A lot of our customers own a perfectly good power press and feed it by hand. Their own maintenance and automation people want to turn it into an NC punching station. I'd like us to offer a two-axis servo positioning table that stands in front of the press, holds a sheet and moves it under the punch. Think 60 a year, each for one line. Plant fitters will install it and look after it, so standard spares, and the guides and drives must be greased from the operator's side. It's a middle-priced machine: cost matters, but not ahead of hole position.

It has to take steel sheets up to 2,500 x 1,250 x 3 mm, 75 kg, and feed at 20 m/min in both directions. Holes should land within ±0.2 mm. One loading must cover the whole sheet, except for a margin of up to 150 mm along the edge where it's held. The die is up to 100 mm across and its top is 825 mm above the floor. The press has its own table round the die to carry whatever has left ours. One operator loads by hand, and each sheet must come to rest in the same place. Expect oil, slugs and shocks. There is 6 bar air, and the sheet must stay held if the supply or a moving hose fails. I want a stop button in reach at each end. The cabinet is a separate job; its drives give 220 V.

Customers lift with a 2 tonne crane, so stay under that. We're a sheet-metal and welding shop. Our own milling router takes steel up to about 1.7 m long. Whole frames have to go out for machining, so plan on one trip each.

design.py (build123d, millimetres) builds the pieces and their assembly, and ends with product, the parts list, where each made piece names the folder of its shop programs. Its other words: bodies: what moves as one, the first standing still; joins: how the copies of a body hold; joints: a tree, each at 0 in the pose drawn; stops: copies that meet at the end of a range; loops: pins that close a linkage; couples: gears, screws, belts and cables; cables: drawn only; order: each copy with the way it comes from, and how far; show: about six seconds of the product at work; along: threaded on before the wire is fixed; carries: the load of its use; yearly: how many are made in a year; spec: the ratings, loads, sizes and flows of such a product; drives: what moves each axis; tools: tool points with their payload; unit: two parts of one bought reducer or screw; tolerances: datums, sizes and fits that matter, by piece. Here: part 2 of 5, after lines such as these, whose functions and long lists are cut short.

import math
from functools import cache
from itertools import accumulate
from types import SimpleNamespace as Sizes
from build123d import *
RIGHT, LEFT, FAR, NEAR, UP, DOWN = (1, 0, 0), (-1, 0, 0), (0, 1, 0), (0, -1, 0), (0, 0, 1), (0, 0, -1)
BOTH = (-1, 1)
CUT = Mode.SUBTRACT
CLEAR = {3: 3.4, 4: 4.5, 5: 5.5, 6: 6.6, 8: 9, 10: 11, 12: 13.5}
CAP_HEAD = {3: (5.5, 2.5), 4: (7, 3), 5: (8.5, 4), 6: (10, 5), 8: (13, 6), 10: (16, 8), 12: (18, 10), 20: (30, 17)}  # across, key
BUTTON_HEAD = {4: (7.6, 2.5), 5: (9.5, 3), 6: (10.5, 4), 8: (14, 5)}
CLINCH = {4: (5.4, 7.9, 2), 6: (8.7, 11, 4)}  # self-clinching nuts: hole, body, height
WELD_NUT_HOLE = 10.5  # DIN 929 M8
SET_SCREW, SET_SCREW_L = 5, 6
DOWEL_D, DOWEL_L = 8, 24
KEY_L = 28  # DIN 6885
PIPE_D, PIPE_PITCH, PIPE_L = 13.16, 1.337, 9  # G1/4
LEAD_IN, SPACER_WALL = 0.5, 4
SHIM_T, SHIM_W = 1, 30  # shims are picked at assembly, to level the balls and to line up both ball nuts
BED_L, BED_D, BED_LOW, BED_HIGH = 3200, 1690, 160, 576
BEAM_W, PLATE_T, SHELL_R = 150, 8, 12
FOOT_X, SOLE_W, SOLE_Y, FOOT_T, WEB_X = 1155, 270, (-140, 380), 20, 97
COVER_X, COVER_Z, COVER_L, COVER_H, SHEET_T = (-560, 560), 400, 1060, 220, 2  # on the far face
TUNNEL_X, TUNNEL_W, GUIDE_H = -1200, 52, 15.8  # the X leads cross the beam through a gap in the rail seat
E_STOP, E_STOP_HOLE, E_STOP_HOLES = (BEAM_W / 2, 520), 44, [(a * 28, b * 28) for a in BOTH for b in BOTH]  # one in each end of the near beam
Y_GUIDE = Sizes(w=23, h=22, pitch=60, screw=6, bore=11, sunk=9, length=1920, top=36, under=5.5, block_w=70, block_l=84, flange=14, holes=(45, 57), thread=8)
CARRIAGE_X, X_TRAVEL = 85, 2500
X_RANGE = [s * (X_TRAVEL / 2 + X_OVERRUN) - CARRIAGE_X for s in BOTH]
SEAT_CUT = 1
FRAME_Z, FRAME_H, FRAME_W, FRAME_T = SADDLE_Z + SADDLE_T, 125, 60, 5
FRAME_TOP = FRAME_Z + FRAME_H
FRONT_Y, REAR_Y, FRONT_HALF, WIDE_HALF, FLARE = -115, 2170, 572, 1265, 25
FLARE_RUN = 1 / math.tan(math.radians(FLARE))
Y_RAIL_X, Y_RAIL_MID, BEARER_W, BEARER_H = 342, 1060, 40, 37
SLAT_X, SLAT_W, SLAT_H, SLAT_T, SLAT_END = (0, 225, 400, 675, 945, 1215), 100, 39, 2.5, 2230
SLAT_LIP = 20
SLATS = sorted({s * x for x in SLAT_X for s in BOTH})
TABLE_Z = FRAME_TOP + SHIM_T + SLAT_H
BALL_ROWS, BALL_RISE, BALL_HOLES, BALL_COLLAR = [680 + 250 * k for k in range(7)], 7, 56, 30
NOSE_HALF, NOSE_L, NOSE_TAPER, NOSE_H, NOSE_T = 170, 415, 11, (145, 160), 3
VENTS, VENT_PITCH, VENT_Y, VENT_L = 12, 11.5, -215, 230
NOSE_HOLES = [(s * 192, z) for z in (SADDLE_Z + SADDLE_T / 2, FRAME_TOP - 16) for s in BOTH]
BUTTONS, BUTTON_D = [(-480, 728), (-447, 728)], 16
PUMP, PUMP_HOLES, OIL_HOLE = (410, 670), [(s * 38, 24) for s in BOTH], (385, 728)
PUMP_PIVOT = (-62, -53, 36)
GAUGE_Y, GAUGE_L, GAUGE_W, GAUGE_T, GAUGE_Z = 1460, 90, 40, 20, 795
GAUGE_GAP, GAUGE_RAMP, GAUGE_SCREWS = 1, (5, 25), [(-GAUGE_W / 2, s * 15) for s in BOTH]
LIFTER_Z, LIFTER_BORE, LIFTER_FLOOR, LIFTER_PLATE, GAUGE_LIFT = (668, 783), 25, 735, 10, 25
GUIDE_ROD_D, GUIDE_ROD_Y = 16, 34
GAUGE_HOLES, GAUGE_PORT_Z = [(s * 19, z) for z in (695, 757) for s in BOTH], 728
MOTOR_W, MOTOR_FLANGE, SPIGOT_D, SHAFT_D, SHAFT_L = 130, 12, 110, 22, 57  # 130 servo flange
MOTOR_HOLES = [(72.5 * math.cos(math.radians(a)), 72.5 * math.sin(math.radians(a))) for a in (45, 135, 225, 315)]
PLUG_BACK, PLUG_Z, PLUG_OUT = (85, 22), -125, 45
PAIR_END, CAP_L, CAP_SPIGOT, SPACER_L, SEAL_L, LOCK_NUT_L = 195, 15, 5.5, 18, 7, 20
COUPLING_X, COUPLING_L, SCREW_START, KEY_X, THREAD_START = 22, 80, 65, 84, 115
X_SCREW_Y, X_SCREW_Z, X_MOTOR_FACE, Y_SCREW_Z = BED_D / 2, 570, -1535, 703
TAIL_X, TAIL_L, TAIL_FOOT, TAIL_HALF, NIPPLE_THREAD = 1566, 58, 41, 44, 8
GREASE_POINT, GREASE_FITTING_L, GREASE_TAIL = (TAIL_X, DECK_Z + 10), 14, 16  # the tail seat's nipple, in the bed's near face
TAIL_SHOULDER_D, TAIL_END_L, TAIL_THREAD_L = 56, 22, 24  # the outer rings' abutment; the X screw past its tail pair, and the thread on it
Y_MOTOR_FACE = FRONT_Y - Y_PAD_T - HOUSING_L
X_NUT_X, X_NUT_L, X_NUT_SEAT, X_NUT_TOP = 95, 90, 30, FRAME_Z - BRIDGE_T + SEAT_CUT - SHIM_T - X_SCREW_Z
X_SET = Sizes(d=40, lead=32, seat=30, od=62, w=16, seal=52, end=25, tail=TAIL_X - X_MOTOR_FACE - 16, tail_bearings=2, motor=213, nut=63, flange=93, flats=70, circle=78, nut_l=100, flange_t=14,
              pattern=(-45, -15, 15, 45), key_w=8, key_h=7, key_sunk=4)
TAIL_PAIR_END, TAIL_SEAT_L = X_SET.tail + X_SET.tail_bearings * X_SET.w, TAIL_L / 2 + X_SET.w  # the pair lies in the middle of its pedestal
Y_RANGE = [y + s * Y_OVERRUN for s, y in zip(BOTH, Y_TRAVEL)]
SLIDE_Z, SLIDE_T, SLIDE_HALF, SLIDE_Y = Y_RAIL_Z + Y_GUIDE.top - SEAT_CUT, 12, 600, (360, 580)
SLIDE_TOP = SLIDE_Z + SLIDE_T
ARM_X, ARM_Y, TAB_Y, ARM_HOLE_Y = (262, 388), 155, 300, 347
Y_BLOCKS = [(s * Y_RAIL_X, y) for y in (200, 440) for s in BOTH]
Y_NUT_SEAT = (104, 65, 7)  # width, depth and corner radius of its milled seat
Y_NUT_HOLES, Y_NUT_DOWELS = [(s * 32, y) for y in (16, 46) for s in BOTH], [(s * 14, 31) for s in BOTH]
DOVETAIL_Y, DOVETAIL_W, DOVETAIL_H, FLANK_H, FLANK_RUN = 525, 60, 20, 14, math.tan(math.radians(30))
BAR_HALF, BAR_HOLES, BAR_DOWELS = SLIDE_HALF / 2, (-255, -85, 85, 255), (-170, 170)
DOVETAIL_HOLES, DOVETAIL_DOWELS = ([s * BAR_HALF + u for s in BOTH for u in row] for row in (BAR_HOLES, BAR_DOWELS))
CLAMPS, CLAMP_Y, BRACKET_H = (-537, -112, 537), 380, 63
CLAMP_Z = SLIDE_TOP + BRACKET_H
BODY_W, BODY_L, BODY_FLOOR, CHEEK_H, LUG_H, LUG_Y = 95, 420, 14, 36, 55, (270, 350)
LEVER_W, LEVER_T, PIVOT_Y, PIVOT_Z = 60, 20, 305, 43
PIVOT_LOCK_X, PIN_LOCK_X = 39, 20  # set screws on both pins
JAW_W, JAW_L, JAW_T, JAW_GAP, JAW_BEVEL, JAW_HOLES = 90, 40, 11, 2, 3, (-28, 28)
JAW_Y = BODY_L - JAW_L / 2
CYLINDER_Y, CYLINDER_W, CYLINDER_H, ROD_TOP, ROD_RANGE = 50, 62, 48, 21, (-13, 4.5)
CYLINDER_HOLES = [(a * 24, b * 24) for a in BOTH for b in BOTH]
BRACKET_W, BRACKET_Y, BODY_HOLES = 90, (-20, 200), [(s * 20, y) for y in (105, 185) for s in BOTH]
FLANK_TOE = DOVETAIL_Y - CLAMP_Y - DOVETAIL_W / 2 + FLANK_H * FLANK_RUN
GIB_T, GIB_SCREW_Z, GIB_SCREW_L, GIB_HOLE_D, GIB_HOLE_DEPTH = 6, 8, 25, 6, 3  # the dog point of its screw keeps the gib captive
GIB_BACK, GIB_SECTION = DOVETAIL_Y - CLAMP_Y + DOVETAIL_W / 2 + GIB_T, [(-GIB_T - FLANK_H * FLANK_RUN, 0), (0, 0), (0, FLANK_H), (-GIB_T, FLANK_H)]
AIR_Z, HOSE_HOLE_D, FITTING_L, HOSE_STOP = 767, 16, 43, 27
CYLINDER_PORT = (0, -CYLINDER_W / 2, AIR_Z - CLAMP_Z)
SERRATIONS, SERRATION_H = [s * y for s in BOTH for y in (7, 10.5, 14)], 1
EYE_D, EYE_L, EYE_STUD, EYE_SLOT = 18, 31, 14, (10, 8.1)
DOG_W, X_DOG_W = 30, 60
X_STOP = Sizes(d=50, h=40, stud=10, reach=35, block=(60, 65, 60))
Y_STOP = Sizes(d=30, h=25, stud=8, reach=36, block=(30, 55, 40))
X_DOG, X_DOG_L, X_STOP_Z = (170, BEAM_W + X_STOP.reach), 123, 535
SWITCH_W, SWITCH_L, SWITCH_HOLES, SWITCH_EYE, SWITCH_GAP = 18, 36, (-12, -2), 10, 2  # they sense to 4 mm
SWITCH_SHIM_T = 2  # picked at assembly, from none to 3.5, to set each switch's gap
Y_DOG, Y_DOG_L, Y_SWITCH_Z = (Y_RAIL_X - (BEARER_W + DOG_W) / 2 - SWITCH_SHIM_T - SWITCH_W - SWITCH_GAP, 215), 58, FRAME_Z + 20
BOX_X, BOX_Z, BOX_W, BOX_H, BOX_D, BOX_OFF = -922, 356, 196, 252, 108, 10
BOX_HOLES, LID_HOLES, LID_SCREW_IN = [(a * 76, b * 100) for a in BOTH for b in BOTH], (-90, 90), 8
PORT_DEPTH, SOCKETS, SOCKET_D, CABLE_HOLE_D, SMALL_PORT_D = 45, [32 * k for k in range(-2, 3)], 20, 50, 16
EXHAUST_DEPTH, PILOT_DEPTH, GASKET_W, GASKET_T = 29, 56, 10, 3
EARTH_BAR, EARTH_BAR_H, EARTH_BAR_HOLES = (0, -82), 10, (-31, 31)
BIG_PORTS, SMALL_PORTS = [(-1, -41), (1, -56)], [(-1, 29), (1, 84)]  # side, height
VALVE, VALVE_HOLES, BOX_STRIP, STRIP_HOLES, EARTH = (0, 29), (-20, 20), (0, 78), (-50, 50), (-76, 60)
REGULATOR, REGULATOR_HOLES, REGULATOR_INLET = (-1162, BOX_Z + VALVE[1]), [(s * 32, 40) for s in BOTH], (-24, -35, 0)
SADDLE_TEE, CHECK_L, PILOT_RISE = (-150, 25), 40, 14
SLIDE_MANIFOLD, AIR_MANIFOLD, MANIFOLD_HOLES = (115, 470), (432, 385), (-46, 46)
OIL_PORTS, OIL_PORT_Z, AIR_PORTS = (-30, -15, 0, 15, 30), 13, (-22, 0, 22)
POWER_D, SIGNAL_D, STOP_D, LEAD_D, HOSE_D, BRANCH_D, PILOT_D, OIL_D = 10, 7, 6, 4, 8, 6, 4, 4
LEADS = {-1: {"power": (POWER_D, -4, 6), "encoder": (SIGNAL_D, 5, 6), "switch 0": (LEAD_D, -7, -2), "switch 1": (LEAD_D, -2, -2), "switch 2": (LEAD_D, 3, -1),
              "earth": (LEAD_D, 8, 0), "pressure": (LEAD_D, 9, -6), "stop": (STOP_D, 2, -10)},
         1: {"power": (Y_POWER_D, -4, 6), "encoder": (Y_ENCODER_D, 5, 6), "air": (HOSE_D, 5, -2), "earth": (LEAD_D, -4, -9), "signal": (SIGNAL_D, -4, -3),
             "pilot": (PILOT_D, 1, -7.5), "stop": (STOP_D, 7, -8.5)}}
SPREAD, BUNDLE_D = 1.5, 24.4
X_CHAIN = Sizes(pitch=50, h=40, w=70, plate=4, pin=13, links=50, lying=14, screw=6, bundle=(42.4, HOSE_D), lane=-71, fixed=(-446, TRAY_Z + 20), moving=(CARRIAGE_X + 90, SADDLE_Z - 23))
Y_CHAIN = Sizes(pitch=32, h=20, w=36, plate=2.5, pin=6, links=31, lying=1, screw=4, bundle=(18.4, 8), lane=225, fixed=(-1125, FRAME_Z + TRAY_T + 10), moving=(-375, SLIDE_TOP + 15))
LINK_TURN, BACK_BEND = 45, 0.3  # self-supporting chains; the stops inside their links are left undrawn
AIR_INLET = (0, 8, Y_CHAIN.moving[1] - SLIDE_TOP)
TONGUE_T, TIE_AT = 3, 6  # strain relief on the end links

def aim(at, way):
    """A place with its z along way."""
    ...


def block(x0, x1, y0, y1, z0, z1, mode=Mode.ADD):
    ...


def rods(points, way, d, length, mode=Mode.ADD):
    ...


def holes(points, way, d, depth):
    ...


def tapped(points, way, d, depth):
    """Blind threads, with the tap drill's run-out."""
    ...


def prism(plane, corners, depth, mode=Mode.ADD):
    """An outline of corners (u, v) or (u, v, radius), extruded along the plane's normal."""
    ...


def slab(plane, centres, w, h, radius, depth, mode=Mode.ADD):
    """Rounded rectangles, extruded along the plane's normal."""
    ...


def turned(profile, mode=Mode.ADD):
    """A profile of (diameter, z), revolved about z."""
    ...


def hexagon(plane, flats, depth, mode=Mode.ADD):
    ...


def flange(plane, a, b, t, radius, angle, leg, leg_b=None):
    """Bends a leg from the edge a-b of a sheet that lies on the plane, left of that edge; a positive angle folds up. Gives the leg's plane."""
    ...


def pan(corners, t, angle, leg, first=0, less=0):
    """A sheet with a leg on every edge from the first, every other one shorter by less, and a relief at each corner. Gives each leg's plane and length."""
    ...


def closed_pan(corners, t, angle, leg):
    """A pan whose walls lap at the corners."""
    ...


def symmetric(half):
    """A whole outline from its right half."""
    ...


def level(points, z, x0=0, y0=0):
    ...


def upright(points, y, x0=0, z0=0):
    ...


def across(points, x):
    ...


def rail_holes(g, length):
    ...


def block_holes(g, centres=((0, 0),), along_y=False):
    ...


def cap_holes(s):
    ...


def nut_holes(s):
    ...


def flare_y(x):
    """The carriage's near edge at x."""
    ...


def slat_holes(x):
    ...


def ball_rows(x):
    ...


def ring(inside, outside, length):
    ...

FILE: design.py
def make_switch_shim():
    with BuildPart() as shim:
        slab(Plane.XY, [(0, 0)], SWITCH_L, SWITCH_W, 2, SWITCH_SHIM_T)
        holes([(u, 0, 0) for u in SWITCH_HOLES], UP, CLEAR[3], SWITCH_SHIM_T)
    return shim.part


def slat(x):
    """A folded channel with lips; its near end follows the frame. Square ends are folded shut, and slanted ones take a welded plate."""
    inset, slanted = 2 * SLAT_T, abs(x) > FRONT_HALF
    half, back = SLAT_W / 2 - inset, 0 if slanted else inset
    with BuildPart() as channel:
        outline = [(-half, flare_y(x - half) + back), (half, flare_y(x + half) + back), (half, SLAT_END - inset), (-half, SLAT_END - inset)]
        (right, right_l), _, (left, left_l) = pan(outline, SLAT_T, -90, SLAT_H - inset, int(slanted), inset)[-3:]
        late = SLAT_LIP * FLARE_RUN * slanted
        for side, end, start in ((right, right_l, late), (left, left_l - late, 0)):
            flange(side, (start, 2 * inset - SLAT_H), (end, 2 * inset - SLAT_H), SLAT_T, SLAT_T, -90, SLAT_LIP - inset)
        holes([(0, y, 0) for y in ball_rows(x)], UP, BALL_COLLAR + 1, SLAT_T)
        holes([(s * BALL_HOLES / 2, y, 0) for y in ball_rows(x) for s in BOTH], UP, CLEAR[5], SLAT_T)
        holes(level(slat_holes(x), 0, -x), UP, CLEAR[8] + 1, SLAT_T)
    return channel.part


def make_middle_slat():
    return slat(0)


def make_right_long_slat():
    return slat(SLAT_X[3])


def make_right_medium_slat():
    return slat(SLAT_X[4])


def make_right_short_slat():
    return slat(SLAT_X[5])


def make_left_long_slat():
    return slat(-SLAT_X[3])


def make_left_medium_slat():
    return slat(-SLAT_X[4])


def make_left_short_slat():
    return slat(-SLAT_X[5])


def make_slat_end():
    half = (SLAT_W / 2 - 3 * SLAT_T) / math.sin(math.radians(FLARE))
    with BuildPart() as end:
        block(0, SLAT_T, -half, half, 2 * SLAT_T - SLAT_H, 0)
    return end.part


def slat_shim(run):
    half, reach = SLAT_W / 2 - SLAT_T, SHIM_W / 2 * math.hypot(1, run)
    with BuildPart() as shim:
        prism(Plane.XY, [(a * half, a * half * run + b * reach, 3) for a, b in ((-1, -1), (1, -1), (1, 1), (-1, 1))], SHIM_T)
        holes([(0, 0, 0)], UP, CLEAR[8] + 1, SHIM_T)
    return shim.part


def make_square_shim():
    return slat_shim(0)


def make_slanted_shim():
    return slat_shim(FLARE_RUN)


def make_slat_spacer():
    return ring(10, 10 + 2 * SPACER_WALL, SLAT_H - SLAT_T)


def make_nose_cover():
    """Hides the Y motor, and is open below. y = 0 lies on the frame."""
    t, inset, taper = NOSE_T, 2 * NOSE_T, math.radians(NOSE_TAPER)
    root = (NOSE_HALF - inset, t * math.sin(taper) - inset * (1 - math.sin(taper)))
    tip = (root[0] - (NOSE_L - inset + root[1]) * math.tan(taper), inset - NOSE_L)
    side, short, tall = math.dist(root, tip), NOSE_H[0] - inset, NOSE_H[1] - inset
    with BuildPart() as nose:
        prism(Plane.XY, symmetric([tip, root]), t)
        flange(Plane.XY, (0.5 - tip[0], tip[1]), (tip[0] - 0.5, tip[1]), t, t, -90, tall)
        right = flange(Plane.XY, tip, root, t, t, -90, tall, short)
        left = flange(Plane.XY, (-root[0], root[1]), (-tip[0], tip[1]), t, t, -90, short, tall)
        flange(right, (side, -short), (side, -3), t, t, 90 - NOSE_TAPER, 30)
        flange(left, (0, -3), (0, -short), t, t, 90 - NOSE_TAPER, 30)
        with BuildSketch():
            with Locations((0, VENT_Y)), GridLocations(VENT_PITCH, 0, VENTS, 1):
                SlotOverall(VENT_L, 3, rotation=90)
        extrude(amount=t, mode=CUT)
        holes(upright(NOSE_HOLES, 0, 0, t - FRAME_TOP), NEAR, 6.5, t)
    return nose.part


def gauge_block(stock=0):
    """The sheet's left edge is laid against its ground face, which has a ramp at each end. x = 0 is the side of the frame."""
    face, half, (drop, ramp) = stock - GAUGE_GAP, GAUGE_L / 2, GAUGE_RAMP
    land = half - ramp * (1 + stock / drop)
    with BuildPart() as gauge:
        prism(Plane.XY, [(2 - GAUGE_W, -half, 4), (-GAUGE_GAP - drop, -half, 4), (face, -land), (face, land), (-GAUGE_GAP - drop, half, 4), (2 - GAUGE_W, half, 4)], GAUGE_T)
        holes(level(GAUGE_SCREWS, 0), UP, CLEAR[6], GAUGE_T)
    return gauge.part


def make_side_gauge():
    return gauge_block()


# Slide and clamps

def slide_blank():
    near, far = SLIDE_Y
    with BuildPart() as plate:
        block(-SLIDE_HALF, SLIDE_HALF, near, far, 0, SLIDE_T)
        slab(Plane.XY, [(s * sum(ARM_X) / 2, near) for s in BOTH], ARM_X[1] - ARM_X[0], 2 * (near - ARM_Y), 6, SLIDE_T)
        slab(Plane.XY, [(x, near) for x in CLAMPS], BRACKET_W, 2 * (near - TAB_Y), 6, SLIDE_T)
        slab(Plane.XY, [(x, CLAMP_Y + CYLINDER_Y) for x in CLAMPS], 50, 50, 10, SLIDE_T, CUT)  # lets dirt fall out
        holes([(s * Y_RAIL_X, ARM_HOLE_Y, 0) for s in BOTH], UP, 24, SLIDE_T)
    return plate.part


def make_slide_plate():
    blank, (near, far), (seat_w, seat_d, seat_r) = slide_blank(), SLIDE_Y, Y_NUT_SEAT
    with BuildPart() as plate:
        add(blank)
        for s in BOTH:
            block(s * (Y_RAIL_X - Y_GUIDE.block_w / 2 - 2), s * (Y_RAIL_X + Y_GUIDE.block_w / 2 + 2), ARM_Y, far, 0, SEAT_CUT, CUT)
        slab(Plane.XY.offset(SLIDE_T), [(0, near)], seat_w, 2 * seat_d, seat_r, -SEAT_CUT, CUT)
        holes(level(block_holes(Y_GUIDE, Y_BLOCKS, True), 0), UP, CLEAR[8], SLIDE_T)
        holes(level(Y_NUT_HOLES, 0, 0, near) + [(x, DOVETAIL_Y, 0) for x in DOVETAIL_HOLES], UP, 8, SLIDE_T)
        holes(level(Y_NUT_DOWELS, 0, 0, near) + [(x, DOVETAIL_Y, 0) for x in DOVETAIL_DOWELS], UP, DOWEL_D, SLIDE_T)
        holes([(x + u, y, 0) for x, y in (SLIDE_MANIFOLD, AIR_MANIFOLD) for u in MANIFOLD_HOLES], UP, 4, SLIDE_T)
        holes([(Y_CHAIN.lane + v, u - Y_CHAIN.moving[0], 0) for u, v in anchor_holes(Y_CHAIN)], UP, Y_CHAIN.screw, SLIDE_T)
    return plate.part


def make_dovetail_bar():
    half = DOVETAIL_W / 2
    with BuildPart() as bar:
        prism(Plane.YZ.offset(-BAR_HALF), symmetric([(half - FLANK_H * FLANK_RUN, 0), (half, FLANK_H), (half, DOVETAIL_H)]), 2 * BAR_HALF)
        holes([(x, 0, 0) for x in BAR_HOLES], UP, CLEAR[8], DOVETAIL_H)
        holes([(x, 0, DOVETAIL_H) for x in BAR_HOLES], DOWN, 15, DOVETAIL_H / 2)
        holes([(x, 0, 0) for x in BAR_DOWELS], UP, DOWEL_D, DOVETAIL_H)
    return bar.part


def make_clamp_bracket():
    """Slides on the dovetail, and hides the cylinder."""
    high = DOVETAIL_H + 0.5
    with BuildPart() as bracket:
        block(-BRACKET_W / 2, BRACKET_W / 2, *BRACKET_Y, 0, BRACKET_H)
        prism(Plane.YZ.offset(-BRACKET_W / 2), [(FLANK_TOE, 0), (GIB_BACK + 2, 0), (GIB_BACK + 2, high), (FLANK_TOE - high * FLANK_RUN, high)], BRACKET_W, CUT)
        slab(Plane.XY, [(0, CYLINDER_Y)], CYLINDER_W + 4, CYLINDER_W + 4, 11, BRACKET_H, CUT)
        tapped(level(BODY_HOLES, BRACKET_H), DOWN, 8, 16)
        holes([(0, BRACKET_Y[1], GIB_SCREW_Z)], NEAR, 8, BRACKET_Y[1] - GIB_BACK)
        holes([(0, BRACKET_Y[0], AIR_Z - SLIDE_TOP)], FAR, HOSE_HOLE_D, CYLINDER_Y)
    return bracket.part


def make_gib():
    with BuildPart() as gib:
        prism(Plane.YZ.offset(-BRACKET_W / 2), GIB_SECTION, BRACKET_W)
        holes([(0, 0, GIB_SCREW_Z)], NEAR, GIB_HOLE_D, GIB_HOLE_DEPTH)
    return gib.part


def make_clamp_body():
    """Its floor is the lower jaw; the fronts of its lugs stop the sheet."""
    half, slot = BODY_W / 2, LEVER_W / 2 + 0.2
    with BuildPart() as body:
        block(-half, half, 0, BODY_L, 0, BODY_FLOOR)
        block(-half, half, 0, LUG_Y[0], 0, CHEEK_H)
        block(-half, half, *LUG_Y, 0, LUG_H)
        block(-slot, slot, 0, BODY_L, BODY_FLOOR, LUG_H, CUT)
        holes([(-half, PIVOT_Y, PIVOT_Z)], RIGHT, 10, BODY_W)
        holes([(PIVOT_LOCK_X, PIVOT_Y, LUG_H)], DOWN, SET_SCREW, LUG_H - PIVOT_Z)
        holes([(0, CYLINDER_Y, 0)], UP, 22, BODY_FLOOR)
        holes(level(BODY_HOLES, 0), UP, CLEAR[8], BODY_FLOOR)
        holes(level(BODY_HOLES, BODY_FLOOR), DOWN, 15, 8.5)
        holes(level(CYLINDER_HOLES, 0, 0, CYLINDER_Y) + [(x, JAW_Y, 0) for x in JAW_HOLES], UP, CLEAR[6], BODY_FLOOR)
        holes(level(CYLINDER_HOLES, BODY_FLOOR, 0, CYLINDER_Y), DOWN, 11, BODY_FLOOR / 2)
        holes([(x, JAW_Y, 0) for x in JAW_HOLES], UP, 11, BODY_FLOOR / 2)
    return body.part


def make_clamp_lever():
    """z = 0 is the height of its pivot."""
    half, top = LEVER_W / 2, LEVER_T / 2
    with BuildPart() as lever:
        prism(Plane.XY.offset(-top), symmetric([(half, 0, 3), (half, LUG_Y[1] + 18, 11), (JAW_W / 2, LUG_Y[1] + 18), (JAW_W / 2, BODY_L)]), LEVER_T)
        block(-JAW_W / 2, JAW_W / 2, BODY_L - JAW_L, BODY_L, -top, BODY_FLOOR + 2 * JAW_T + JAW_GAP - PIVOT_Z, CUT)
        holes([(0, CYLINDER_Y, -top)], UP, 22, LEVER_T)
        holes([(-half, PIVOT_Y, 0)], RIGHT, 12, LEVER_W)
        holes([(-half, CYLINDER_Y, 0)], RIGHT, 8, LEVER_W)
        holes([(PIN_LOCK_X, CYLINDER_Y, top)], DOWN, SET_SCREW, top)
        holes([(x, JAW_Y, top) for x in JAW_HOLES], DOWN, CLEAR[6], LEVER_T)
        holes([(x, JAW_Y, top) for x in JAW_HOLES], DOWN, 11, BODY_FLOOR / 2)
    return lever.part


def make_jaw_insert():
    with BuildPart() as jaw:
        prism(Plane.YZ.offset(-JAW_W / 2), symmetric([(JAW_L / 2, 0), (JAW_L / 2, JAW_T - JAW_BEVEL), (JAW_L / 2 - JAW_BEVEL, JAW_T)]), JAW_W)
        for y in SERRATIONS:
            prism(Plane.YZ.offset(-JAW_W / 2), [(y - SERRATION_H, JAW_T), (y, JAW_T - SERRATION_H), (y + SERRATION_H, JAW_T)], JAW_W, CUT)
        holes([(x, 0, 0) for x in JAW_HOLES], UP, 6, JAW_T)
    return jaw.part


def make_rod_eye():
    """Screws into the piston rod (M10, with thread lock); the lever's pin runs in its slot."""
    with BuildPart() as eye:
        turned([(0, -EYE_STUD), (8, -EYE_STUD), (10, 1 - EYE_STUD), (10, -3), (7.8, -3), (7.8, 0), (EYE_D, 0), (EYE_D, EYE_L - 1), (EYE_D - 2, EYE_L), (0, EYE_L)])
        with BuildSketch(Plane.YZ):
            with Locations((0, PIVOT_Z - ROD_TOP)):
                SlotOverall(*EYE_SLOT)
        extrude(amount=EYE_D, both=True, mode=CUT)
    return eye.part


# Junction box: z runs out from its back

def box_nuts():
    return (level([(0, v) for v in VALVE_HOLES], 0, *VALVE) + level([(u, 0) for u in STRIP_HOLES], 0, *BOX_STRIP)
            + level([(u, 0) for u in EARTH_BAR_HOLES], 0, *EARTH_BAR) + level([EARTH], 0))


def make_junction_box():
    t, x, y = SHEET_T, BOX_W / 2, BOX_H / 2
    with BuildPart() as box:
        closed_pan(symmetric([(x - 2 * t, 2 * t - y), (x - 2 * t, y - 2 * t)]), t, 90, BOX_D - 2 * t)
        holes(level(BOX_HOLES, 0), UP, 7, t)
        holes(box_nuts(), UP, CLINCH[4][0], t)
        holes([(u, -y, PORT_DEPTH) for u in SOCKETS], FAR, SOCKET_D + 0.4, t)
        for ports, d in ((BIG_PORTS, CABLE_HOLE_D), (SMALL_PORTS, SMALL_PORT_D)):
            for s, v in ports:
                holes([(s * x, v, PORT_DEPTH)], (-s, 0, 0), d, t)
        for s in BOTH:
            holes([(s * x, v, BOX_D - LID_SCREW_IN) for v in LID_HOLES], (-s, 0, 0), CLINCH[4][0], t)
    return box.part


def make_box_lid():
    t, x, y = SHEET_T, BOX_W / 2, BOX_H / 2 + 0.5
    with BuildPart() as lid:
        closed_pan(symmetric([(x - t + 0.2, t - y), (x - t + 0.2, y - t)]), t, -90, 16)
        for s in BOTH:
            holes([(s * x, v, -t - LID_SCREW_IN) for v in LID_HOLES], (s, 0, 0), 5, 2 * t)
    return lid.part


def make_box_spacer():
    return ring(8, 8 + 2 * SPACER_WALL, BOX_OFF)  # makes room for the clinch nuts behind the box


# Bought parts

@cache
def screw(standard, d, length):
    with BuildPart() as part:
        shank = [(0, -length), (d - 1, -length), (d, 0.5 - length), (d, 0)]
        if standard == "ISO4762":
            (head, key), high = CAP_HEAD[d], d
            turned(shank + [(head, 0), (head, 0.9 * d), (0.9 * head, d), (0, d)])
        else:
            (head, key), high = BUTTON_HEAD[d], 0.55 * d
            turned(shank + [(head, 0), (0.9 * head, 0.4 * high), (0.5 * head, high), (0, high)])
        hexagon(Plane.XY.offset(high), key, -0.55 * high, CUT)
    return part.part


def hex_nut(d, flats, high):
    with BuildPart() as nut:
        hexagon(Plane.XY, flats, high)
        holes([(0, 0, 0)], UP, d, high)
    return nut.part


def weld_nut():
    with BuildPart() as nut:
        hexagon(Plane.XY, 14, 6.5)
        rods([(0, 0, 0)], DOWN, WELD_NUT_HOLE - 0.1, 0.9)
        holes([(0, 0, -0.9)], UP, 8, 7.4)
    return nut.part


def clinch_nut(d):
    shank, body, high = CLINCH[d]
    with BuildPart() as nut:
        turned([(d, -0.9), (shank, -0.9), (shank, 0), (body, 0), (body, high), (d, high)])
    return nut.part


def set_screw():
    with BuildPart() as part:
        turned([(0, -SET_SCREW_L), (3.8, -SET_SCREW_L), (SET_SCREW, 0.6 - SET_SCREW_L), (SET_SCREW, 0), (0, 0)])
        hexagon(Plane.XY, 2.5, -2.3, CUT)
    return part.part


def gib_screw():
    """ISO 4028 M8; z = 0 is the tip of its dog point."""
    with BuildPart() as part:
        turned([(0, 0), (5.5, 0), (5.5, 4), (7, 4), (8, 4.5), (8, GIB_SCREW_L), (0, GIB_SCREW_L)])
        hexagon(Plane.XY.offset(GIB_SCREW_L), 4, -5, CUT)
    return part.part


def grease_nipple():
    """Screws into the bed's wall, with its tube already fixed in its tail."""
    with BuildPart() as nipple:
        turned([(0, -GREASE_TAIL), (8, -GREASE_TAIL), (8, -PLATE_T), (10, -PLATE_T), (10, 4), (6, 4), (4.5, 6), (6.5, 8.5), (4, 11), (0, 11)])
        hexagon(Plane.XY, 14, 4)
    return nipple.part


def grease_fitting():
    with BuildPart() as fitting:
        hexagon(Plane.XY, 10, GREASE_FITTING_L)
        rods([(0, 0, 0)], DOWN, 6, 5.5)
    return fitting.part


def dowel(d, length):
    with BuildPart() as pin:
        turned([(0, 0), (0.8 * d, 0), (d, d / 10), (d, length - d / 10), (0.8 * d, length), (0, length)])
    return pin.part


def rail_section(g, play=0):
    x = g.w / 2 + play
    return symmetric([(x, 0), (x, 0.25 * g.h), (x - 3, 0.38 * g.h), (x - 3, 0.6 * g.h - play), (x, 0.72 * g.h - play), (x, g.h - 2 + play), (x - 2, g.h + play)])


def guide_rail(g):
    with BuildPart() as rail:
        prism(Plane.YZ.offset(-g.length / 2), rail_section(g), g.length)
        holes(level(rail_holes(g, g.length), 0), UP, g.screw + 1, g.h)
        holes(level(rail_holes(g, g.length), g.h), DOWN, g.bore, g.sunk)
    return rail.part


def guide_block(g):
    steel, waist = g.block_l / 2 - 13, g.w + 1
    with BuildPart() as runner:
        block(-g.block_l / 2, g.block_l / 2, -waist, waist, g.under, g.top - 2)
        block(-steel, steel, -g.block_w / 2, g.block_w / 2, g.top - g.flange, g.top)
        prism(Plane.YZ.offset(-g.block_l / 2), rail_section(g, 0.04), g.block_l, CUT)
        holes(level(block_holes(g), g.top), DOWN, g.thread, g.flange)
    return runner.part


def servo_motor(s):
    """Stator case with the encoder in its tail, and two sockets below."""
    half, tail = MOTOR_W / 2, 45 - s.motor
    with BuildPart() as motor:
        slab(Plane.YZ, [(0, 0)], MOTOR_W, MOTOR_W, 10, -MOTOR_FLANGE)
        prism(Plane.YZ.offset(tail), symmetric([(41, -half, 3), (41, -41, 5), (half, -41, 3), (half, 41, 3), (41, 41, 5), (41, half, 3)]), -tail - MOTOR_FLANGE)
        prism(Plane.YZ.offset(-s.motor), symmetric([(28, -60), (60, -28), (60, 28), (28, 60)]), 45)
        rods([(0, 0, 0)], RIGHT, SPIGOT_D - 0.04, 6)
        rods([(back - s.motor, 0, -55) for back in PLUG_BACK], DOWN, 34, 20)
        rods([(back - s.motor, 0, -75) for back in PLUG_BACK], DOWN, 24, 14)
        holes([(6, 0, 0)], LEFT, SHAFT_D + 0.1, s.motor - 44)
        holes(across(MOTOR_HOLES, 0), LEFT, CLEAR[8], MOTOR_FLANGE)
    return motor.part


def motor_rotor(s):
    with BuildPart() as rotor:
        rods([(SHAFT_L, 0, 0)], LEFT, SHAFT_D, SHAFT_L + s.motor - 50.1)
        block(COUPLING_X + 2, SHAFT_L - 3, -3, 3, 0, SHAFT_D / 2 + 2.5)  # key, DIN 6885
    return rotor.part


def motor_plug():
    """Keyed right-angle plug, drawn from the motor's axis."""
    with BuildPart() as plug:
        turned([(0, -89), (24, -89), (24, -77), (34, -77), (34, -98), (29, -100), (29, PLUG_Z - 12), (22, PLUG_Z - 16), (0, PLUG_Z - 16)])
        rods([(0, 0, PLUG_Z)], NEAR, 22, PLUG_OUT)
    return plug.part


def coupling(s):
    with BuildPart() as part:
        turned([(SHAFT_D, 0), (65, 0), (65, 30), (56, 30), (56, 34), (65, 34), (65, 46), (56, 46), (56, 50), (65, 50), (65, COUPLING_L),
                (s.end, COUPLING_L), (s.end, 43), (32, 43), (32, 37), (SHAFT_D, 37)])
        block(0, SHAFT_D / 2 + 2.8, -3, 3, 0, 37, CUT)
        block(0, s.end / 2 + s.key_h - s.key_sunk + 0.3, -s.key_w / 2, s.key_w / 2, 43, COUPLING_L, CUT)
        for z in (0, COUPLING_L - 26):
            block(-33, 0, -1, 1, z, z + 26, CUT)
    return part.part

def ball_screw(s):
    """With its ends machined by the supplier: the tail is threaded for a lock nut on X, and grooved for a circlip on Y."""
    shoulder, past = PAIR_END + SPACER_L, s.tail + s.tail_bearings * s.w
    if s is X_SET:
        tip, groove = past + TAIL_END_L, []
    else:
        tip, groove = past + 6, [(s.seat, past), (s.groove, past), (s.groove, past + s.clip + 0.1), (s.seat, past + s.clip + 0.1)]
    with BuildPart() as shaft:  # the ball track is left plain
        turned([(0, SCREW_START), (s.end - 2, SCREW_START), (s.end, SCREW_START + 1), (s.end, THREAD_START), (s.seat - 2, THREAD_START), (s.seat, THREAD_START + 1),
                (s.seat, shoulder), (s.d, shoulder), (s.d, s.tail - 1), (s.d - 2, s.tail), (s.seat, s.tail), *groove, (s.seat, tip - 1), (s.seat - 2, tip), (0, tip)])
        with BuildSketch(Plane((s.end / 2, 0, KEY_X), x_dir=UP, z_dir=RIGHT)):
            SlotOverall(KEY_L, s.key_w)
        extrude(amount=-s.key_sunk, mode=CUT)
    return shaft.part


def shaft_key(s):
    with BuildPart() as key:
        with BuildSketch():
            SlotOverall(KEY_L, s.key_w)
        extrude(amount=s.key_h)
    return key.part


def ball_nut(s):
    """x = 0 is the face of the flange that bears on the housing."""
    with BuildPart() as nut:
        with BuildSketch(Plane.YZ):
            Circle(s.flange / 2)
            Rectangle(s.flange + 2, s.flats, mode=Mode.INTERSECT)
        extrude(amount=-s.flange_t)
        rods([(0, 0, 0)], RIGHT, s.nut - 0.04, s.nut_l - s.flange_t - 1)
        holes([(-s.flange_t, 0, 0)], RIGHT, s.d + 0.1, s.nut_l)
        holes(across(nut_holes(s), 0), LEFT, CLEAR[8], s.flange_t)
    return nut.part


def raceway(s, play=0):
    land = s.seat + 0.32 * (s.od - s.seat) + play
    return [(land, 0.75 * s.w), (land - 3, 0.6 * s.w), (land - 3, 0.4 * s.w), (land, 0.25 * s.w)]


def inner_ring(s):
    land = raceway(s)[0][0]
    with BuildPart() as part:
        turned([(land, 0), (s.seat, 0), (s.seat, s.w), (land, s.w), *raceway(s)])
    return part.part


def outer_ring(s):
    """With the balls and their cage."""
    cage, land = raceway(s, 0.1)[0][0], s.od - 0.32 * (s.od - s.seat)
    with BuildPart() as part:
        turned([(cage, 0.3), (land, 0.3), (land, 0), (s.od, 0), (s.od, s.w), (land, s.w), (land, s.w - 0.3), (cage, s.w - 0.3), *raceway(s, 0.1)])
    return part.part


def lip_seal(s):
    with BuildPart() as seal:
        turned([(s.d + 2, 0), (s.seal, 0), (s.seal, SEAL_L), (s.d + 2, SEAL_L), (s.d, 4.5), (s.d, 4)])
    return seal.part


def lock_nut(s):
    with BuildPart() as nut:
        turned([(s.seat, 0), (s.seat + 13, 0), (s.seat + 15, 1), (s.seat + 15, LOCK_NUT_L - 4), (s.d, LOCK_NUT_L), (s.seat, LOCK_NUT_L)])
        with PolarLocations(s.seat / 2 + 7.5, 4):
            Box(4, 5, 20, mode=CUT)
    return nut.part


def circlip(s):
    with BuildPart() as clip:
        turned([(s.groove, 0), (s.seat + 6, 0), (s.seat + 6, s.clip), (s.groove, s.clip)])
        block(0, s.seat, -2, 2, 0, s.clip, CUT)
    return clip.part


def ball_transfer():
    """z = 0 lies under the slat."""
    with BuildPart() as unit:
        slab(Plane.XY, [(0, 0)], BALL_HOLES + 16, 42, 16, -5)
        turned([(0, -20), (26, -20), (36, -12), (36, 0), (BALL_COLLAR, 0), (BALL_COLLAR, SLAT_T + 0.5), (20, SLAT_T + 2.5), (0, SLAT_T + 2.5)])
        with Locations((0, 0, SLAT_T + BALL_RISE - 12.5)):
            Sphere(12.5)
        holes([(s * BALL_HOLES / 2, 0, 0) for s in BOTH], DOWN, 5, 5)
    return unit.part


def air_cylinder():
    with BuildPart() as barrel:
        slab(Plane.XY, [(0, 0)], CYLINDER_W, CYLINDER_W, 7, -CYLINDER_H)
        turned([(0, 0), (20.1, 0), (20.1, -5), (50, -5), (50, -35), (0, -35)], CUT)
        holes(level(CYLINDER_HOLES, 0), DOWN, 6, 12)
        holes([CYLINDER_PORT], FAR, 10, 5.5)
        holes([CYLINDER_PORT], FAR, 3.5, 8)
    return barrel.part


def cylinder_fitting():
    """Long enough for its collet to be reached outside the bracket."""
    with BuildPart() as fitting:
        turned([(4, -5), (10, -5), (10, 0), (13, 0), (13, FITTING_L - 3), (10, FITTING_L - 3), (10, FITTING_L), (6, FITTING_L), (6, HOSE_STOP), (4, HOSE_STOP)])
    return fitting.part


def piston_rod():
    with BuildPart() as rod:
        turned([(0, -22), (40, -22), (40, -18), (49.9, -18), (49.9, -12), (20, -12), (20, ROD_TOP), (10, ROD_TOP), (10, ROD_TOP - 17), (0, ROD_TOP - 17)])
    return rod.part


def gauge_cylinder():
    """A guided cylinder; x = 0 lies on the frame."""
    (low, high), middle = LIFTER_Z, -GAUGE_W / 2
    with BuildPart() as barrel:
        slab(Plane.XY.offset(low), [(middle, 0)], GAUGE_W, GAUGE_L, 3, high - low)
        holes([(middle, 0, LIFTER_FLOOR)], UP, LIFTER_BORE, GAUGE_LIFT + 10)
        holes([(middle, 0, high)], DOWN, 12.1, 20)
        holes([(middle, s * GUIDE_ROD_Y, high) for s in BOTH], DOWN, GUIDE_ROD_D + 0.04, 75)
        holes(across(GAUGE_HOLES, 0), LEFT, CLEAR[8], GAUGE_W)
        holes([(0, 0, GAUGE_PORT_Z)], LEFT, 5, 6)
        holes([(0, 0, GAUGE_PORT_Z)], LEFT, 2.5, 2 - middle)
        holes([(middle, 0, LIFTER_FLOOR)], DOWN, 3, 10)
    return barrel.part


def gauge_piston():
    """Piston, two guide rods and their plate."""
    under, middle = GAUGE_Z - LIFTER_PLATE, -GAUGE_W / 2
    with BuildPart() as piston:
        slab(Plane.XY.offset(under), [(middle, 0)], GAUGE_W - 8, GAUGE_L - 4, 3, LIFTER_PLATE)
        rods([(middle, s * GUIDE_ROD_Y, under) for s in BOTH], DOWN, GUIDE_ROD_D, 74)
        rods([(middle, 0, under)], DOWN, 12, under - LIFTER_FLOOR)
        rods([(middle, 0, LIFTER_FLOOR)], UP, LIFTER_BORE - 0.1, 10)
        holes(level(GAUGE_SCREWS, under), UP, 6, LIFTER_PLATE)
    return piston.part


def gauge_throttle():
    with BuildPart() as throttle:
        turned([(2.5, -4), (5, -4), (5, 0), (10, 0), (10, 12), (13, 12), (13, FITTING_L - 3), (8, FITTING_L - 3), (8, FITTING_L), (PILOT_D, FITTING_L), (PILOT_D, HOSE_STOP), (2.5, HOSE_STOP)])
    return throttle.part


def buffer(s):
    with BuildPart() as part:
        turned([(0, -14), (s.stud, -14), (s.stud, 0), (s.d, 0), (s.d, s.h - 3), (s.d - 6, s.h), (0, s.h)])
    return part.part


def proximity_switch():
    with BuildPart() as switch:
        slab(Plane.XY, [(0, 0)], SWITCH_L, SWITCH_W, 2, SWITCH_W)
        holes([(u, 0, 0) for u in SWITCH_HOLES], UP, CLEAR[3], SWITCH_W)
        holes([(u, 0, SWITCH_W) for u in SWITCH_HOLES], DOWN, 6.5, 4)
    return switch.part


def push_button():
    with BuildPart() as button:
        turned([(0, -32), (14, -32), (14, -16), (BUTTON_D, -16), (BUTTON_D, 0), (21, 0), (21, 4), (19, 6), (14, 6), (14, 9), (0, 10)])
    return button.part


def stop_housing():
    """Flush plate, collar and contact blocks of an emergency stop."""
    with BuildPart() as housing:
        slab(Plane.XY, [(0, 0)], 72, 72, 5, 3)
        turned([(0, -45), (E_STOP_HOLE - 2, -45), (E_STOP_HOLE - 2, 0), (30, 0), (30, 12), (22.1, 12), (22.1, 9), (26.1, 9), (26.1, 6), (0, 6)])
        holes(level(E_STOP_HOLES, 0), UP, CLEAR[4], 3)
    return housing.part


def stop_mushroom():
    with BuildPart() as head:
        turned([(0, 6), (26, 6), (26, 9), (22, 9), (22, 20), (40, 20), (40, 27), (30, 31), (0, 32)])
    return head.part


def panel_socket():
    with BuildPart() as socket:
        turned([(0, -14), (SOCKET_D, -14), (SOCKET_D, 0), (25, 0), (25, 2), (21, 2), (21, 13), (17, 13), (17, 3), (0, 3)])
        block(7, 9, -1, 1, 3, 12)  # key
    return socket.part


def grommet(d, t, *ways):
    """ways: diameter and place of each hole."""
    lip = d + min(4, d // 5)
    with BuildPart() as part:
        turned([(0, -t - 2), (lip, -t - 2), (lip, -t), (d, -t), (d, 0), (d + 4, 0), (d + 4, 2), (0, 2)])
        for bore_d, x, y in ways or [(d - 6, 0, 0)]:
            holes([(x, y, 2)], DOWN, bore_d, t + 4)
    return part.part


def lead_grommet(side):
    """A closed entry plate that seals and grips each lead in a hole of its own."""
    return grommet(CABLE_HOLE_D, SHEET_T, *[(d, SPREAD * up, side * SPREAD * out) for d, up, out in LEADS[side].values()])


def lid_gasket():
    with BuildPart() as gasket:
        slab(Plane.XY, [(0, 0)], BOX_W - 1, BOX_H - 1, 1, -GASKET_T)
        slab(Plane.XY, [(0, 0)], BOX_W - 1 - 2 * GASKET_W, BOX_H - 1 - 2 * GASKET_W, 1, -GASKET_T, CUT)
    return gasket.part


def earth_bar():
    with BuildPart() as bar:
        block(-37, 37, -4.5, 4.5, 0, 3)
        block(-25, 25, -4.5, 4.5, 3, EARTH_BAR_H)
        holes([(u, 0, 0) for u in EARTH_BAR_HOLES], UP, CLEAR[4], 3)
    return bar.part


def terminal_strip():
    with BuildPart() as strip:
        block(-57, 57, -17.5, 17.5, 0, 3)  # DIN rail TS 35
        block(-42, 42, -20, 20, 3, 24)
        with Locations((0, 0, 28)), GridLocations(6, 0, 14, 1):
            Box(5.2, 22, 8)
        holes([(u, 0, 0) for u in STRIP_HOLES], UP, CLEAR[4], 3)
    return strip.part


def solenoid_valve():
    with BuildPart() as valve:
        block(-12, 12, -26, 26, 0, 3)
        block(-18, 18, -11, 11, 3, 58)
        block(-14, 14, -11, 11, 58, 92)
        rods([(-30, 0, PORT_DEPTH - SHEET_T)], RIGHT, 14, 60)
        rods([(0, 0, EXHAUST_DEPTH - SHEET_T)], RIGHT, 13, 30)
        rods([(0, 0, PILOT_DEPTH - SHEET_T)], RIGHT, 7, 30)
        holes([(0, v, 0) for v in VALVE_HOLES], UP, CLEAR[4], 3)
    return valve.part


def manifold(high, port_z, ports):
    with BuildPart() as bar:
        block(-53, 53, -8, 8, 0, 3)
        block(-39, 39, -8, 8, 3, high)
        rods([(u, -8, port_z) for u in ports], NEAR, 10, 8)
        holes([(u, 0, 0) for u in MANIFOLD_HOLES], UP, CLEAR[4], 3)
    return bar.part


def check_valve():
    """Screws into the back of the air manifold (y = 0); the pilot port lies above the inlet."""
    with BuildPart() as valve:
        rods([(0, 0, 0)], NEAR, 10, 7)
        slab(Plane.XZ, [(0, PILOT_RISE / 2 - 1)], 18, 28, 3, 8 - CHECK_L)
        rods([(0, CHECK_L, 0)], NEAR, 14, 8)
        rods([(0, CHECK_L, PILOT_RISE)], NEAR, 9, 8)
    return valve.part


def air_manifold():
    plain = manifold(36, AIR_Z - SLIDE_TOP, AIR_PORTS)
    with BuildPart() as bar:
        add(plain)
        holes([AIR_INLET], NEAR, 10, 9)
    return bar.part


def air_regulator():
    """Filter regulator on its bracket, G1/4; y = 0 lies on the bed."""
    with BuildPart() as regulator:
        block(-42, 42, -2, 0, 15, 52)
        block(-22, 22, -30, -2, 15, 20)
        slab(Plane.XY.offset(-25), [(0, -35)], 48, 44, 6, 45)
        rods([(0, -35, -25)], DOWN, 34, 28)
        rods([(0, -35, 20)], UP, 32, 14)
        rods([(0, -35, 0)], RIGHT, 15, 44)
        holes([REGULATOR_INLET], RIGHT, PIPE_D, PIPE_L + 2)
        holes(upright(REGULATOR_HOLES, 0), NEAR, CLEAR[6], 2)
    return regulator.part


def regulator_knob():
    with BuildPart() as knob:
        rods([(0, -35, 34)], UP, 30, 36)
        chamfer(knob.edges().sort_by(Axis.Z)[-1], 3)
    return knob.part


def pressure_switch():
    with BuildPart() as switch:
        slab(Plane.XZ.offset(57), [(0, -5)], 36, 34, 4, 16)
    return switch.part


def inlet_valve():
    """Its sleeve shuts off and vents the machine; the shop's hose snaps on its DN 7.2 plug."""
    with BuildPart() as valve:
        turned([(0, -PIPE_L), (PIPE_D, -PIPE_L), (PIPE_D, 0), (16, 0), (16, 12), (25, 12), (25, 40), (16, 40), (16, 52), (12, 52), (12, 59), (9.5, 60), (9.5, 63),
                (12, 64), (12, 67), (10, 68), (10, 72), (0, 72)])
        for z in (0, 46):
            hexagon(Plane.XY.offset(z), 19, 6)
        holes([(0, 0, -PIPE_L)], UP, 7.2, 72 + PIPE_L)
    return valve.part


def stop_connector():
    """A panel socket in the beam's wall, with its right-angle plug."""
    with BuildPart() as elbow:
        rods([(0, 0, 0)], FAR, 16, PLATE_T)
        hexagon(Plane.XZ, 19, 6)
        rods([(0, -6, 0)], NEAR, 15, 20)
        rods([(0, -16, 0)], DOWN, 12, 22)
    return elbow.part


def tube_clip():
    with BuildPart() as clip:
        block(-6, 6, -3, 0, -17, 0)
        rods([(-6, -5, 0)], RIGHT, 9.6, 12)
        holes([(-6, -5, 0)], RIGHT, 6.2, 12)
        holes([(0, 0, -11)], NEAR, CLEAR[4], 3)
    return clip.part


def air_tee():
    with BuildPart() as tee:
        block(-6, 6, -3, 0, -17, 0)
        rods([(-16, -5, 0)], RIGHT, 9.6, 32)
        rods([(0, -5, 0)], UP, 9, 16)
        holes([(0, 0, -11)], NEAR, CLEAR[4], 3)
    return tee.part


def oil_pump():
    """Lid, bracket, pivot post and barrel of the hand pump; y = 0 lies on the frame."""
    with BuildPart() as pump:
        slab(Plane.XY, [(0, -44)], 136, 88, 10, -12)
        block(-50, 50, -3, 0, 0, 34)
        prism(Plane.XZ.offset(30), [(-68, 0), (-46, 0), (-54, 50, 6), (-72, 50, 6)], 22)
        holes([PUMP_PIVOT], FAR, 8, 24)
        rods([(-30, -41, 6)], DOWN, 28, 100)
        rods([(OIL_HOLE[0] - PUMP[0], -20, 0)], UP, 11, 18)
        holes(upright(PUMP_HOLES, 0), NEAR, CLEAR[5], 3)
    return pump.part


def pump_lever():
    with BuildPart() as lever:
        prism(Plane.XZ.offset(34), [(-46, 6), (46, 6, 4), (52, 32, 8), (84, 54, 4), (96, 48, 4), (128, 68, 4), (116, 90, 4), (-20, 20), (-48, 24)], 14)
    return lever.part


def pump_pin():
    with BuildPart() as pin:
        rods([PUMP_PIVOT], FAR, 8, 24)
    return pin.part


def pump_tank():
    with BuildPart() as tank:
        slab(Plane.XY.offset(-12), [(0, -44)], 126, 80, 20, -110)
        fillet(tank.edges().group_by(Axis.Z)[0], 6)
        slab(Plane.XY.offset(-12), [(0, -44)], 120, 74, 17, -106, CUT)
    return tank.part


def filler_cap():
    with BuildPart() as cap:
        rods([(14, -68, 0)], UP, 28, 22)
        chamfer(cap.edges().sort_by(Axis.Z)[-1], 3)
    return cap.part


def anchor_holes(c):
    return [(c.pitch * 0.9, s * c.w / 5) for s in BOTH]


def chain_plates(c, pivot, to, outer):
    """A pair of side plates from a pivot: the outer pair carries the pins, the inner pair turns on them."""
    face = c.w / 2 if outer else c.w / 2 - c.plate - 0.2
    for s in BOTH:
        rods([(pivot, s * face, 0)], (0, -s, 0), c.h, c.plate)
        block(pivot, to, s * face, s * (face - c.plate), -c.h / 2, c.h / 2)
        if not outer:
            holes([(pivot, s * face, 0)], (0, -s, 0), c.pin + 0.2, c.plate)
        elif c is X_CHAIN:
            holes([(pivot, s * face, 0)], (0, -s, 0), c.pin, c.plate)
        else:
            rods([(pivot, s * face, 0)], (0, -s, 0), c.pin, 2 * c.plate)


def chain_link(c):
    inside, reach = c.w / 2 - 2 * c.plate - 0.2, c.h / 2 + 1.5
    with BuildPart() as link:
        chain_plates(c, 0, reach, True)
        chain_plates(c, c.pitch, c.pitch - reach, False)
        for s in BOTH:
            block(reach, c.pitch - reach, s * inside, s * c.w / 2, -c.h / 2, c.h / 2)
            block(0.32 * c.pitch, 0.68 * c.pitch, 0.3 - inside, inside - 0.3, s * c.h / 2, s * (c.h / 2 - c.plate))
            block(reach, c.pitch - reach, -inside, inside, s * c.h / 2, s * (c.h / 2 - c.plate))
    return link.part


def chain_anchor(c, way, foot):
    """End link: way is -1 at the fixed end and 1 at the moving end; it is screwed down at z = foot."""
    inside, start, end = c.w / 2 - 2 * c.plate - 0.2, way * (c.h / 2 + 1.5), way * 1.2 * c.pitch
    with BuildPart() as anchor:
        chain_plates(c, 0, start, way > 0)
        for s in BOTH:
            block(start, end, s * inside, s * c.w / 2, -math.copysign(c.h / 2, foot), foot)
        block(start, end, -inside, inside, foot, foot - math.copysign(3, foot))
        half, bed = c.bundle[0] / 2, math.copysign(c.bundle[1] / 2, foot)
        block(end - 3 * way, end, -half, half, bed, foot)
        block(end, end + way * (TIE_AT + 7), -half, half, bed, bed + math.copysign(TONGUE_T, foot))
        holes([(way * u, v, -c.h) for u, v in anchor_holes(c)], UP, CLEAR[c.screw], 2 * c.h)
    return anchor.part


def chain_pin():
    with BuildPart() as pin:
        turned([(0, -2 * X_CHAIN.plate), (X_CHAIN.pin, -2 * X_CHAIN.plate), (X_CHAIN.pin, 0.6), (0, 0.6)])
    return pin.part


def cable_tie(c):
    """Draws the cables down on the tongue of an end link."""
    w, h = c.bundle
    side, middle = Plane.YZ.offset(-2.5), [(0, -TONGUE_T / 2)]
    with BuildPart() as tie:
        slab(side, middle, w + 2.6, h + TONGUE_T + 2.6, 1.3, 5)
        block(-2.5, 2.5, -3, 3, h / 2, h / 2 + 5)
        block(-2.5, 2.5, -w / 2, w / 2, -h / 2 - TONGUE_T, h / 2, CUT)
    return tie.part


def bundle_tie():
    with BuildPart() as tie:
        turned([(BUNDLE_D, -2.5), (BUNDLE_D + 2.6, -2.5), (BUNDLE_D + 2.6, 2.5), (BUNDLE_D, 2.5)])
        block(BUNDLE_D / 2 + 0.5, BUNDLE_D / 2 + 5, -3, 3, -2.5, 2.5)
    return tie.part


def cable_guide():
    with BuildPart() as guide:
        for wall, mode in ((0, Mode.ADD), (0.8, CUT)):
            slab(Plane.XZ.offset(-28), [(0, GUIDE_H / 2)], TUNNEL_W - 4 - 2 * wall, GUIDE_H - 2 * wall, 2 - wall, 56, mode)
    return guide.part


def wrap(w, t):
    """Webbing round the outer slat and the side member; x = 0 is their outer face."""
    hugged = [(0, FRAME_Z), (0, TABLE_Z), (-SLAT_W, TABLE_Z), (-SLAT_W, FRAME_TOP), (-FRAME_W, FRAME_Z)]
    with BuildPart() as band:
        with BuildSketch(Plane.XZ):
            offset(Polygon(*hugged, align=None), t)
            Polygon(*hugged, align=None, mode=CUT)
        extrude(amount=w / 2, both=True)
    return band.part


# How a drag chain lies

def chain_pivots(c, headings):
    return list(accumulate(headings, lambda p, a: (p[0] + c.pitch * math.cos(math.radians(a)), p[1] + c.pitch * math.sin(math.radians(a))), initial=c.fixed))


def chain_headings(c, moved=0):
    """Each link's direction: along the tray, round the tightest bend, up a slope and level into the moving end."""
    def lie(lift, slope):
        run = c.links - lift - 4
        crest = [min(max((k + 1 - lift - 4 - 0.75 * run) / (0.25 * run), 0), 1) for k in range(c.links)]
        return [min(max((k + 1 - lift) * LINK_TURN, 0), 180 - slope) + slope * crest[k] for k in range(c.links)]

    lift, slope = (c.links - 3 + (c.moving[0] + moved - c.fixed[0]) / c.pitch) / 2 - 1, 10
    for _ in range(200):
        u, z = chain_pivots(c, lie(lift, slope))[-1]
        lift += (c.moving[0] + moved - u) / (3 * c.pitch)
        slope += math.degrees((c.moving[1] - z) / ((c.links - lift) * c.pitch))
    return lie(lift, slope)


def chain_turns(c, moved=0):
    headings = chain_headings(c, moved)
    return [b - a for a, b in zip([0] + headings, headings)]


def chain_places(c, frame):
    """The fixed end, each link, and the moving end."""
    headings = chain_headings(c)
    return [frame * Pos(u, 0, z) * Rot(0, -a, 0) for (u, z), a in zip([c.fixed] + chain_pivots(c, headings), [0] + headings + [180])]


# How a cable lies

def run(body, place, radius, *corners):
    """Straight stretches with rounded corners, as (body, point, direction)."""
    corners = [(place * Pos(c)).position for c in corners]
    legs = [b - a for a, b in zip(corners, corners[1:])]
    room = [leg.length / (1 if k in (0, len(legs) - 1) else 2) - 0.5 for k, leg in enumerate(legs)]
    points = [(corners[0], legs[0])]
    for k, (before, after) in enumerate(zip(legs, legs[1:])):
        back = min(radius * math.tan(math.radians(before.get_angle(after) / 2)), *room[k:k + 2])
        points += [(corners[k + 1] - before.normalized() * back, before), (corners[k + 1] + after.normalized() * back, after)]
    return [(body, at, way.normalized()) for at, way in points + [(corners[-1], legs[-1])]]


def onward(points, reach, place, radius, *corners):
    """Goes straight on by reach, then round further corners."""
    body, at, way = points[-1]
    start = [(place.inverse() * Pos(p)).position for p in (at, at + way * reach)]
    return points + run(body, place, radius, *start, *corners)[1:]


def beside(points, shift):
    """One strand of a bundle."""
    strand, last = [], points[0][2]
    for body, at, way in points:
        shift, last = shift - (last + way) * (shift.dot(way) / (1 + last.dot(way))), way
        strand.append((body, at + shift, way))
    return strand


# Where the copies stand

def fixed_at(frame, points, way):
    return [frame * aim(p, way) for p in points]


def on_axis(drive, x):
    """A round part on a screw's axis, its keyway up."""
    return drive * Plane((x, 0, 0), x_dir=UP, z_dir=RIGHT).location


def drive_places(axis, s, drive, nut):
    first = PAIR_END - 2 * s.w
    pair, tail = [on_axis(drive, first), on_axis(drive, first + s.w)], [on_axis(drive, s.tail + k * s.w) for k in range(s.tail_bearings)]
    tail_nut = [drive * aim((TAIL_PAIR_END + LOCK_NUT_L, 0, 0), LEFT)] if s is X_SET else []
    return {f"{axis} {name}": places for name, places in {
        "drive housing": [drive], "motor": [drive], "motor rotor": [drive], "ball screw": [on_axis(drive, 0)], "ball nut": [nut],
        "motor plug": [drive * Pos(back - s.motor, 0, 0) for back in PLUG_BACK],
        "coupling": [on_axis(drive, COUPLING_X)], "shaft key": [drive * Pos(KEY_X, 0, s.end / 2 - s.key_sunk)],
        "lock nut": [on_axis(drive, first - SPACER_L - LOCK_NUT_L), *tail_nut],
        "bearing spacer": [on_axis(drive, first - SPACER_L), on_axis(drive, PAIR_END)],
        "thrust bearing inner": pair, "thrust bearing outer": pair,
        "seal": [on_axis(drive, first - SEAL_L - 5), on_axis(drive, PAIR_END + CAP_L - SEAL_L - 1)],
        "bearing cap": [on_axis(drive, PAIR_END)],
        "tail bearing inner": tail, "tail bearing outer": tail,
        "cap screw": fixed_at(drive, across(cap_holes(s), PAIR_END + CAP_L), RIGHT),
        "motor screw": fixed_at(drive, across(MOTOR_HOLES, -MOTOR_FLANGE), LEFT),
        "flange screw": fixed_at(nut, across(nut_holes(s), -s.flange_t), LEFT)}.items()}


BED, REAR, CARRIAGE, ALONG_Y = Location(), Pos(0, BED_D, 0) * Rot(0, 0, 180), Pos(CARRIAGE_X, 0, 0), Rot(0, 0, 90)
FEET = [side * Pos(s * FOOT_X, 0, 0) for side in (BED, REAR) for s in BOTH]
X_DRIVE, TAIL = Pos(X_MOTOR_FACE, X_SCREW_Y, X_SCREW_Z), Pos(TAIL_X, X_SCREW_Y, X_SCREW_Z)
Y_DRIVE = CARRIAGE * Pos(0, Y_MOTOR_FACE, Y_SCREW_Z) * ALONG_Y
X_NUT, Y_NUT = CARRIAGE * Pos(X_NUT_X, X_SCREW_Y, X_SCREW_Z), CARRIAGE * Pos(0, SLIDE_Y[0], Y_SCREW_Z)
BOX = Pos(BOX_X, -BOX_OFF, BOX_Z) * Rot(90, 0, 0)
AT_PUMP, AT_REGULATOR = CARRIAGE * Pos(PUMP[0], FRONT_Y, PUMP[1]), Pos(REGULATOR[0], 0, REGULATOR[1])
AT_CLAMPS = [CARRIAGE * Pos(x, CLAMP_Y, CLAMP_Z) for x in CLAMPS]
AT_SLAT = {x: CARRIAGE * Pos(x, 0, TABLE_Z - SLAT_T) for x in SLATS}
BALLS = [(x, y) for x in SLATS for y in ball_rows(x)]
SLAT_HOLES = [p for x in SLATS for p in slat_holes(x)]
X_LINKS, Y_LINKS = chain_places(X_CHAIN, Pos(0, X_CHAIN.lane, 0)), chain_places(Y_CHAIN, CARRIAGE * Pos(Y_CHAIN.lane, 0, 0) * Rot(0, 0, -90))
STOPS = [Pos(CARRIAGE_X + X_DOG[0] + x + s * (X_DOG_W / 2 + X_STOP.h), BEAM_W, X_STOP_Z) * Rot(0, 90 + 90 * s, 0) for s, x in zip(BOTH, X_RANGE)]
STOPS += [CARRIAGE * Pos(BEARER_W / 2 - Y_RAIL_X, Y_DOG[1] + y + s * (DOG_W / 2 + Y_STOP.h), FRAME_Z + 20) * Rot(0, 0, -90) * Rot(0, 90 - 90 * s, 0) for s, y in zip(BOTH, Y_RANGE)]
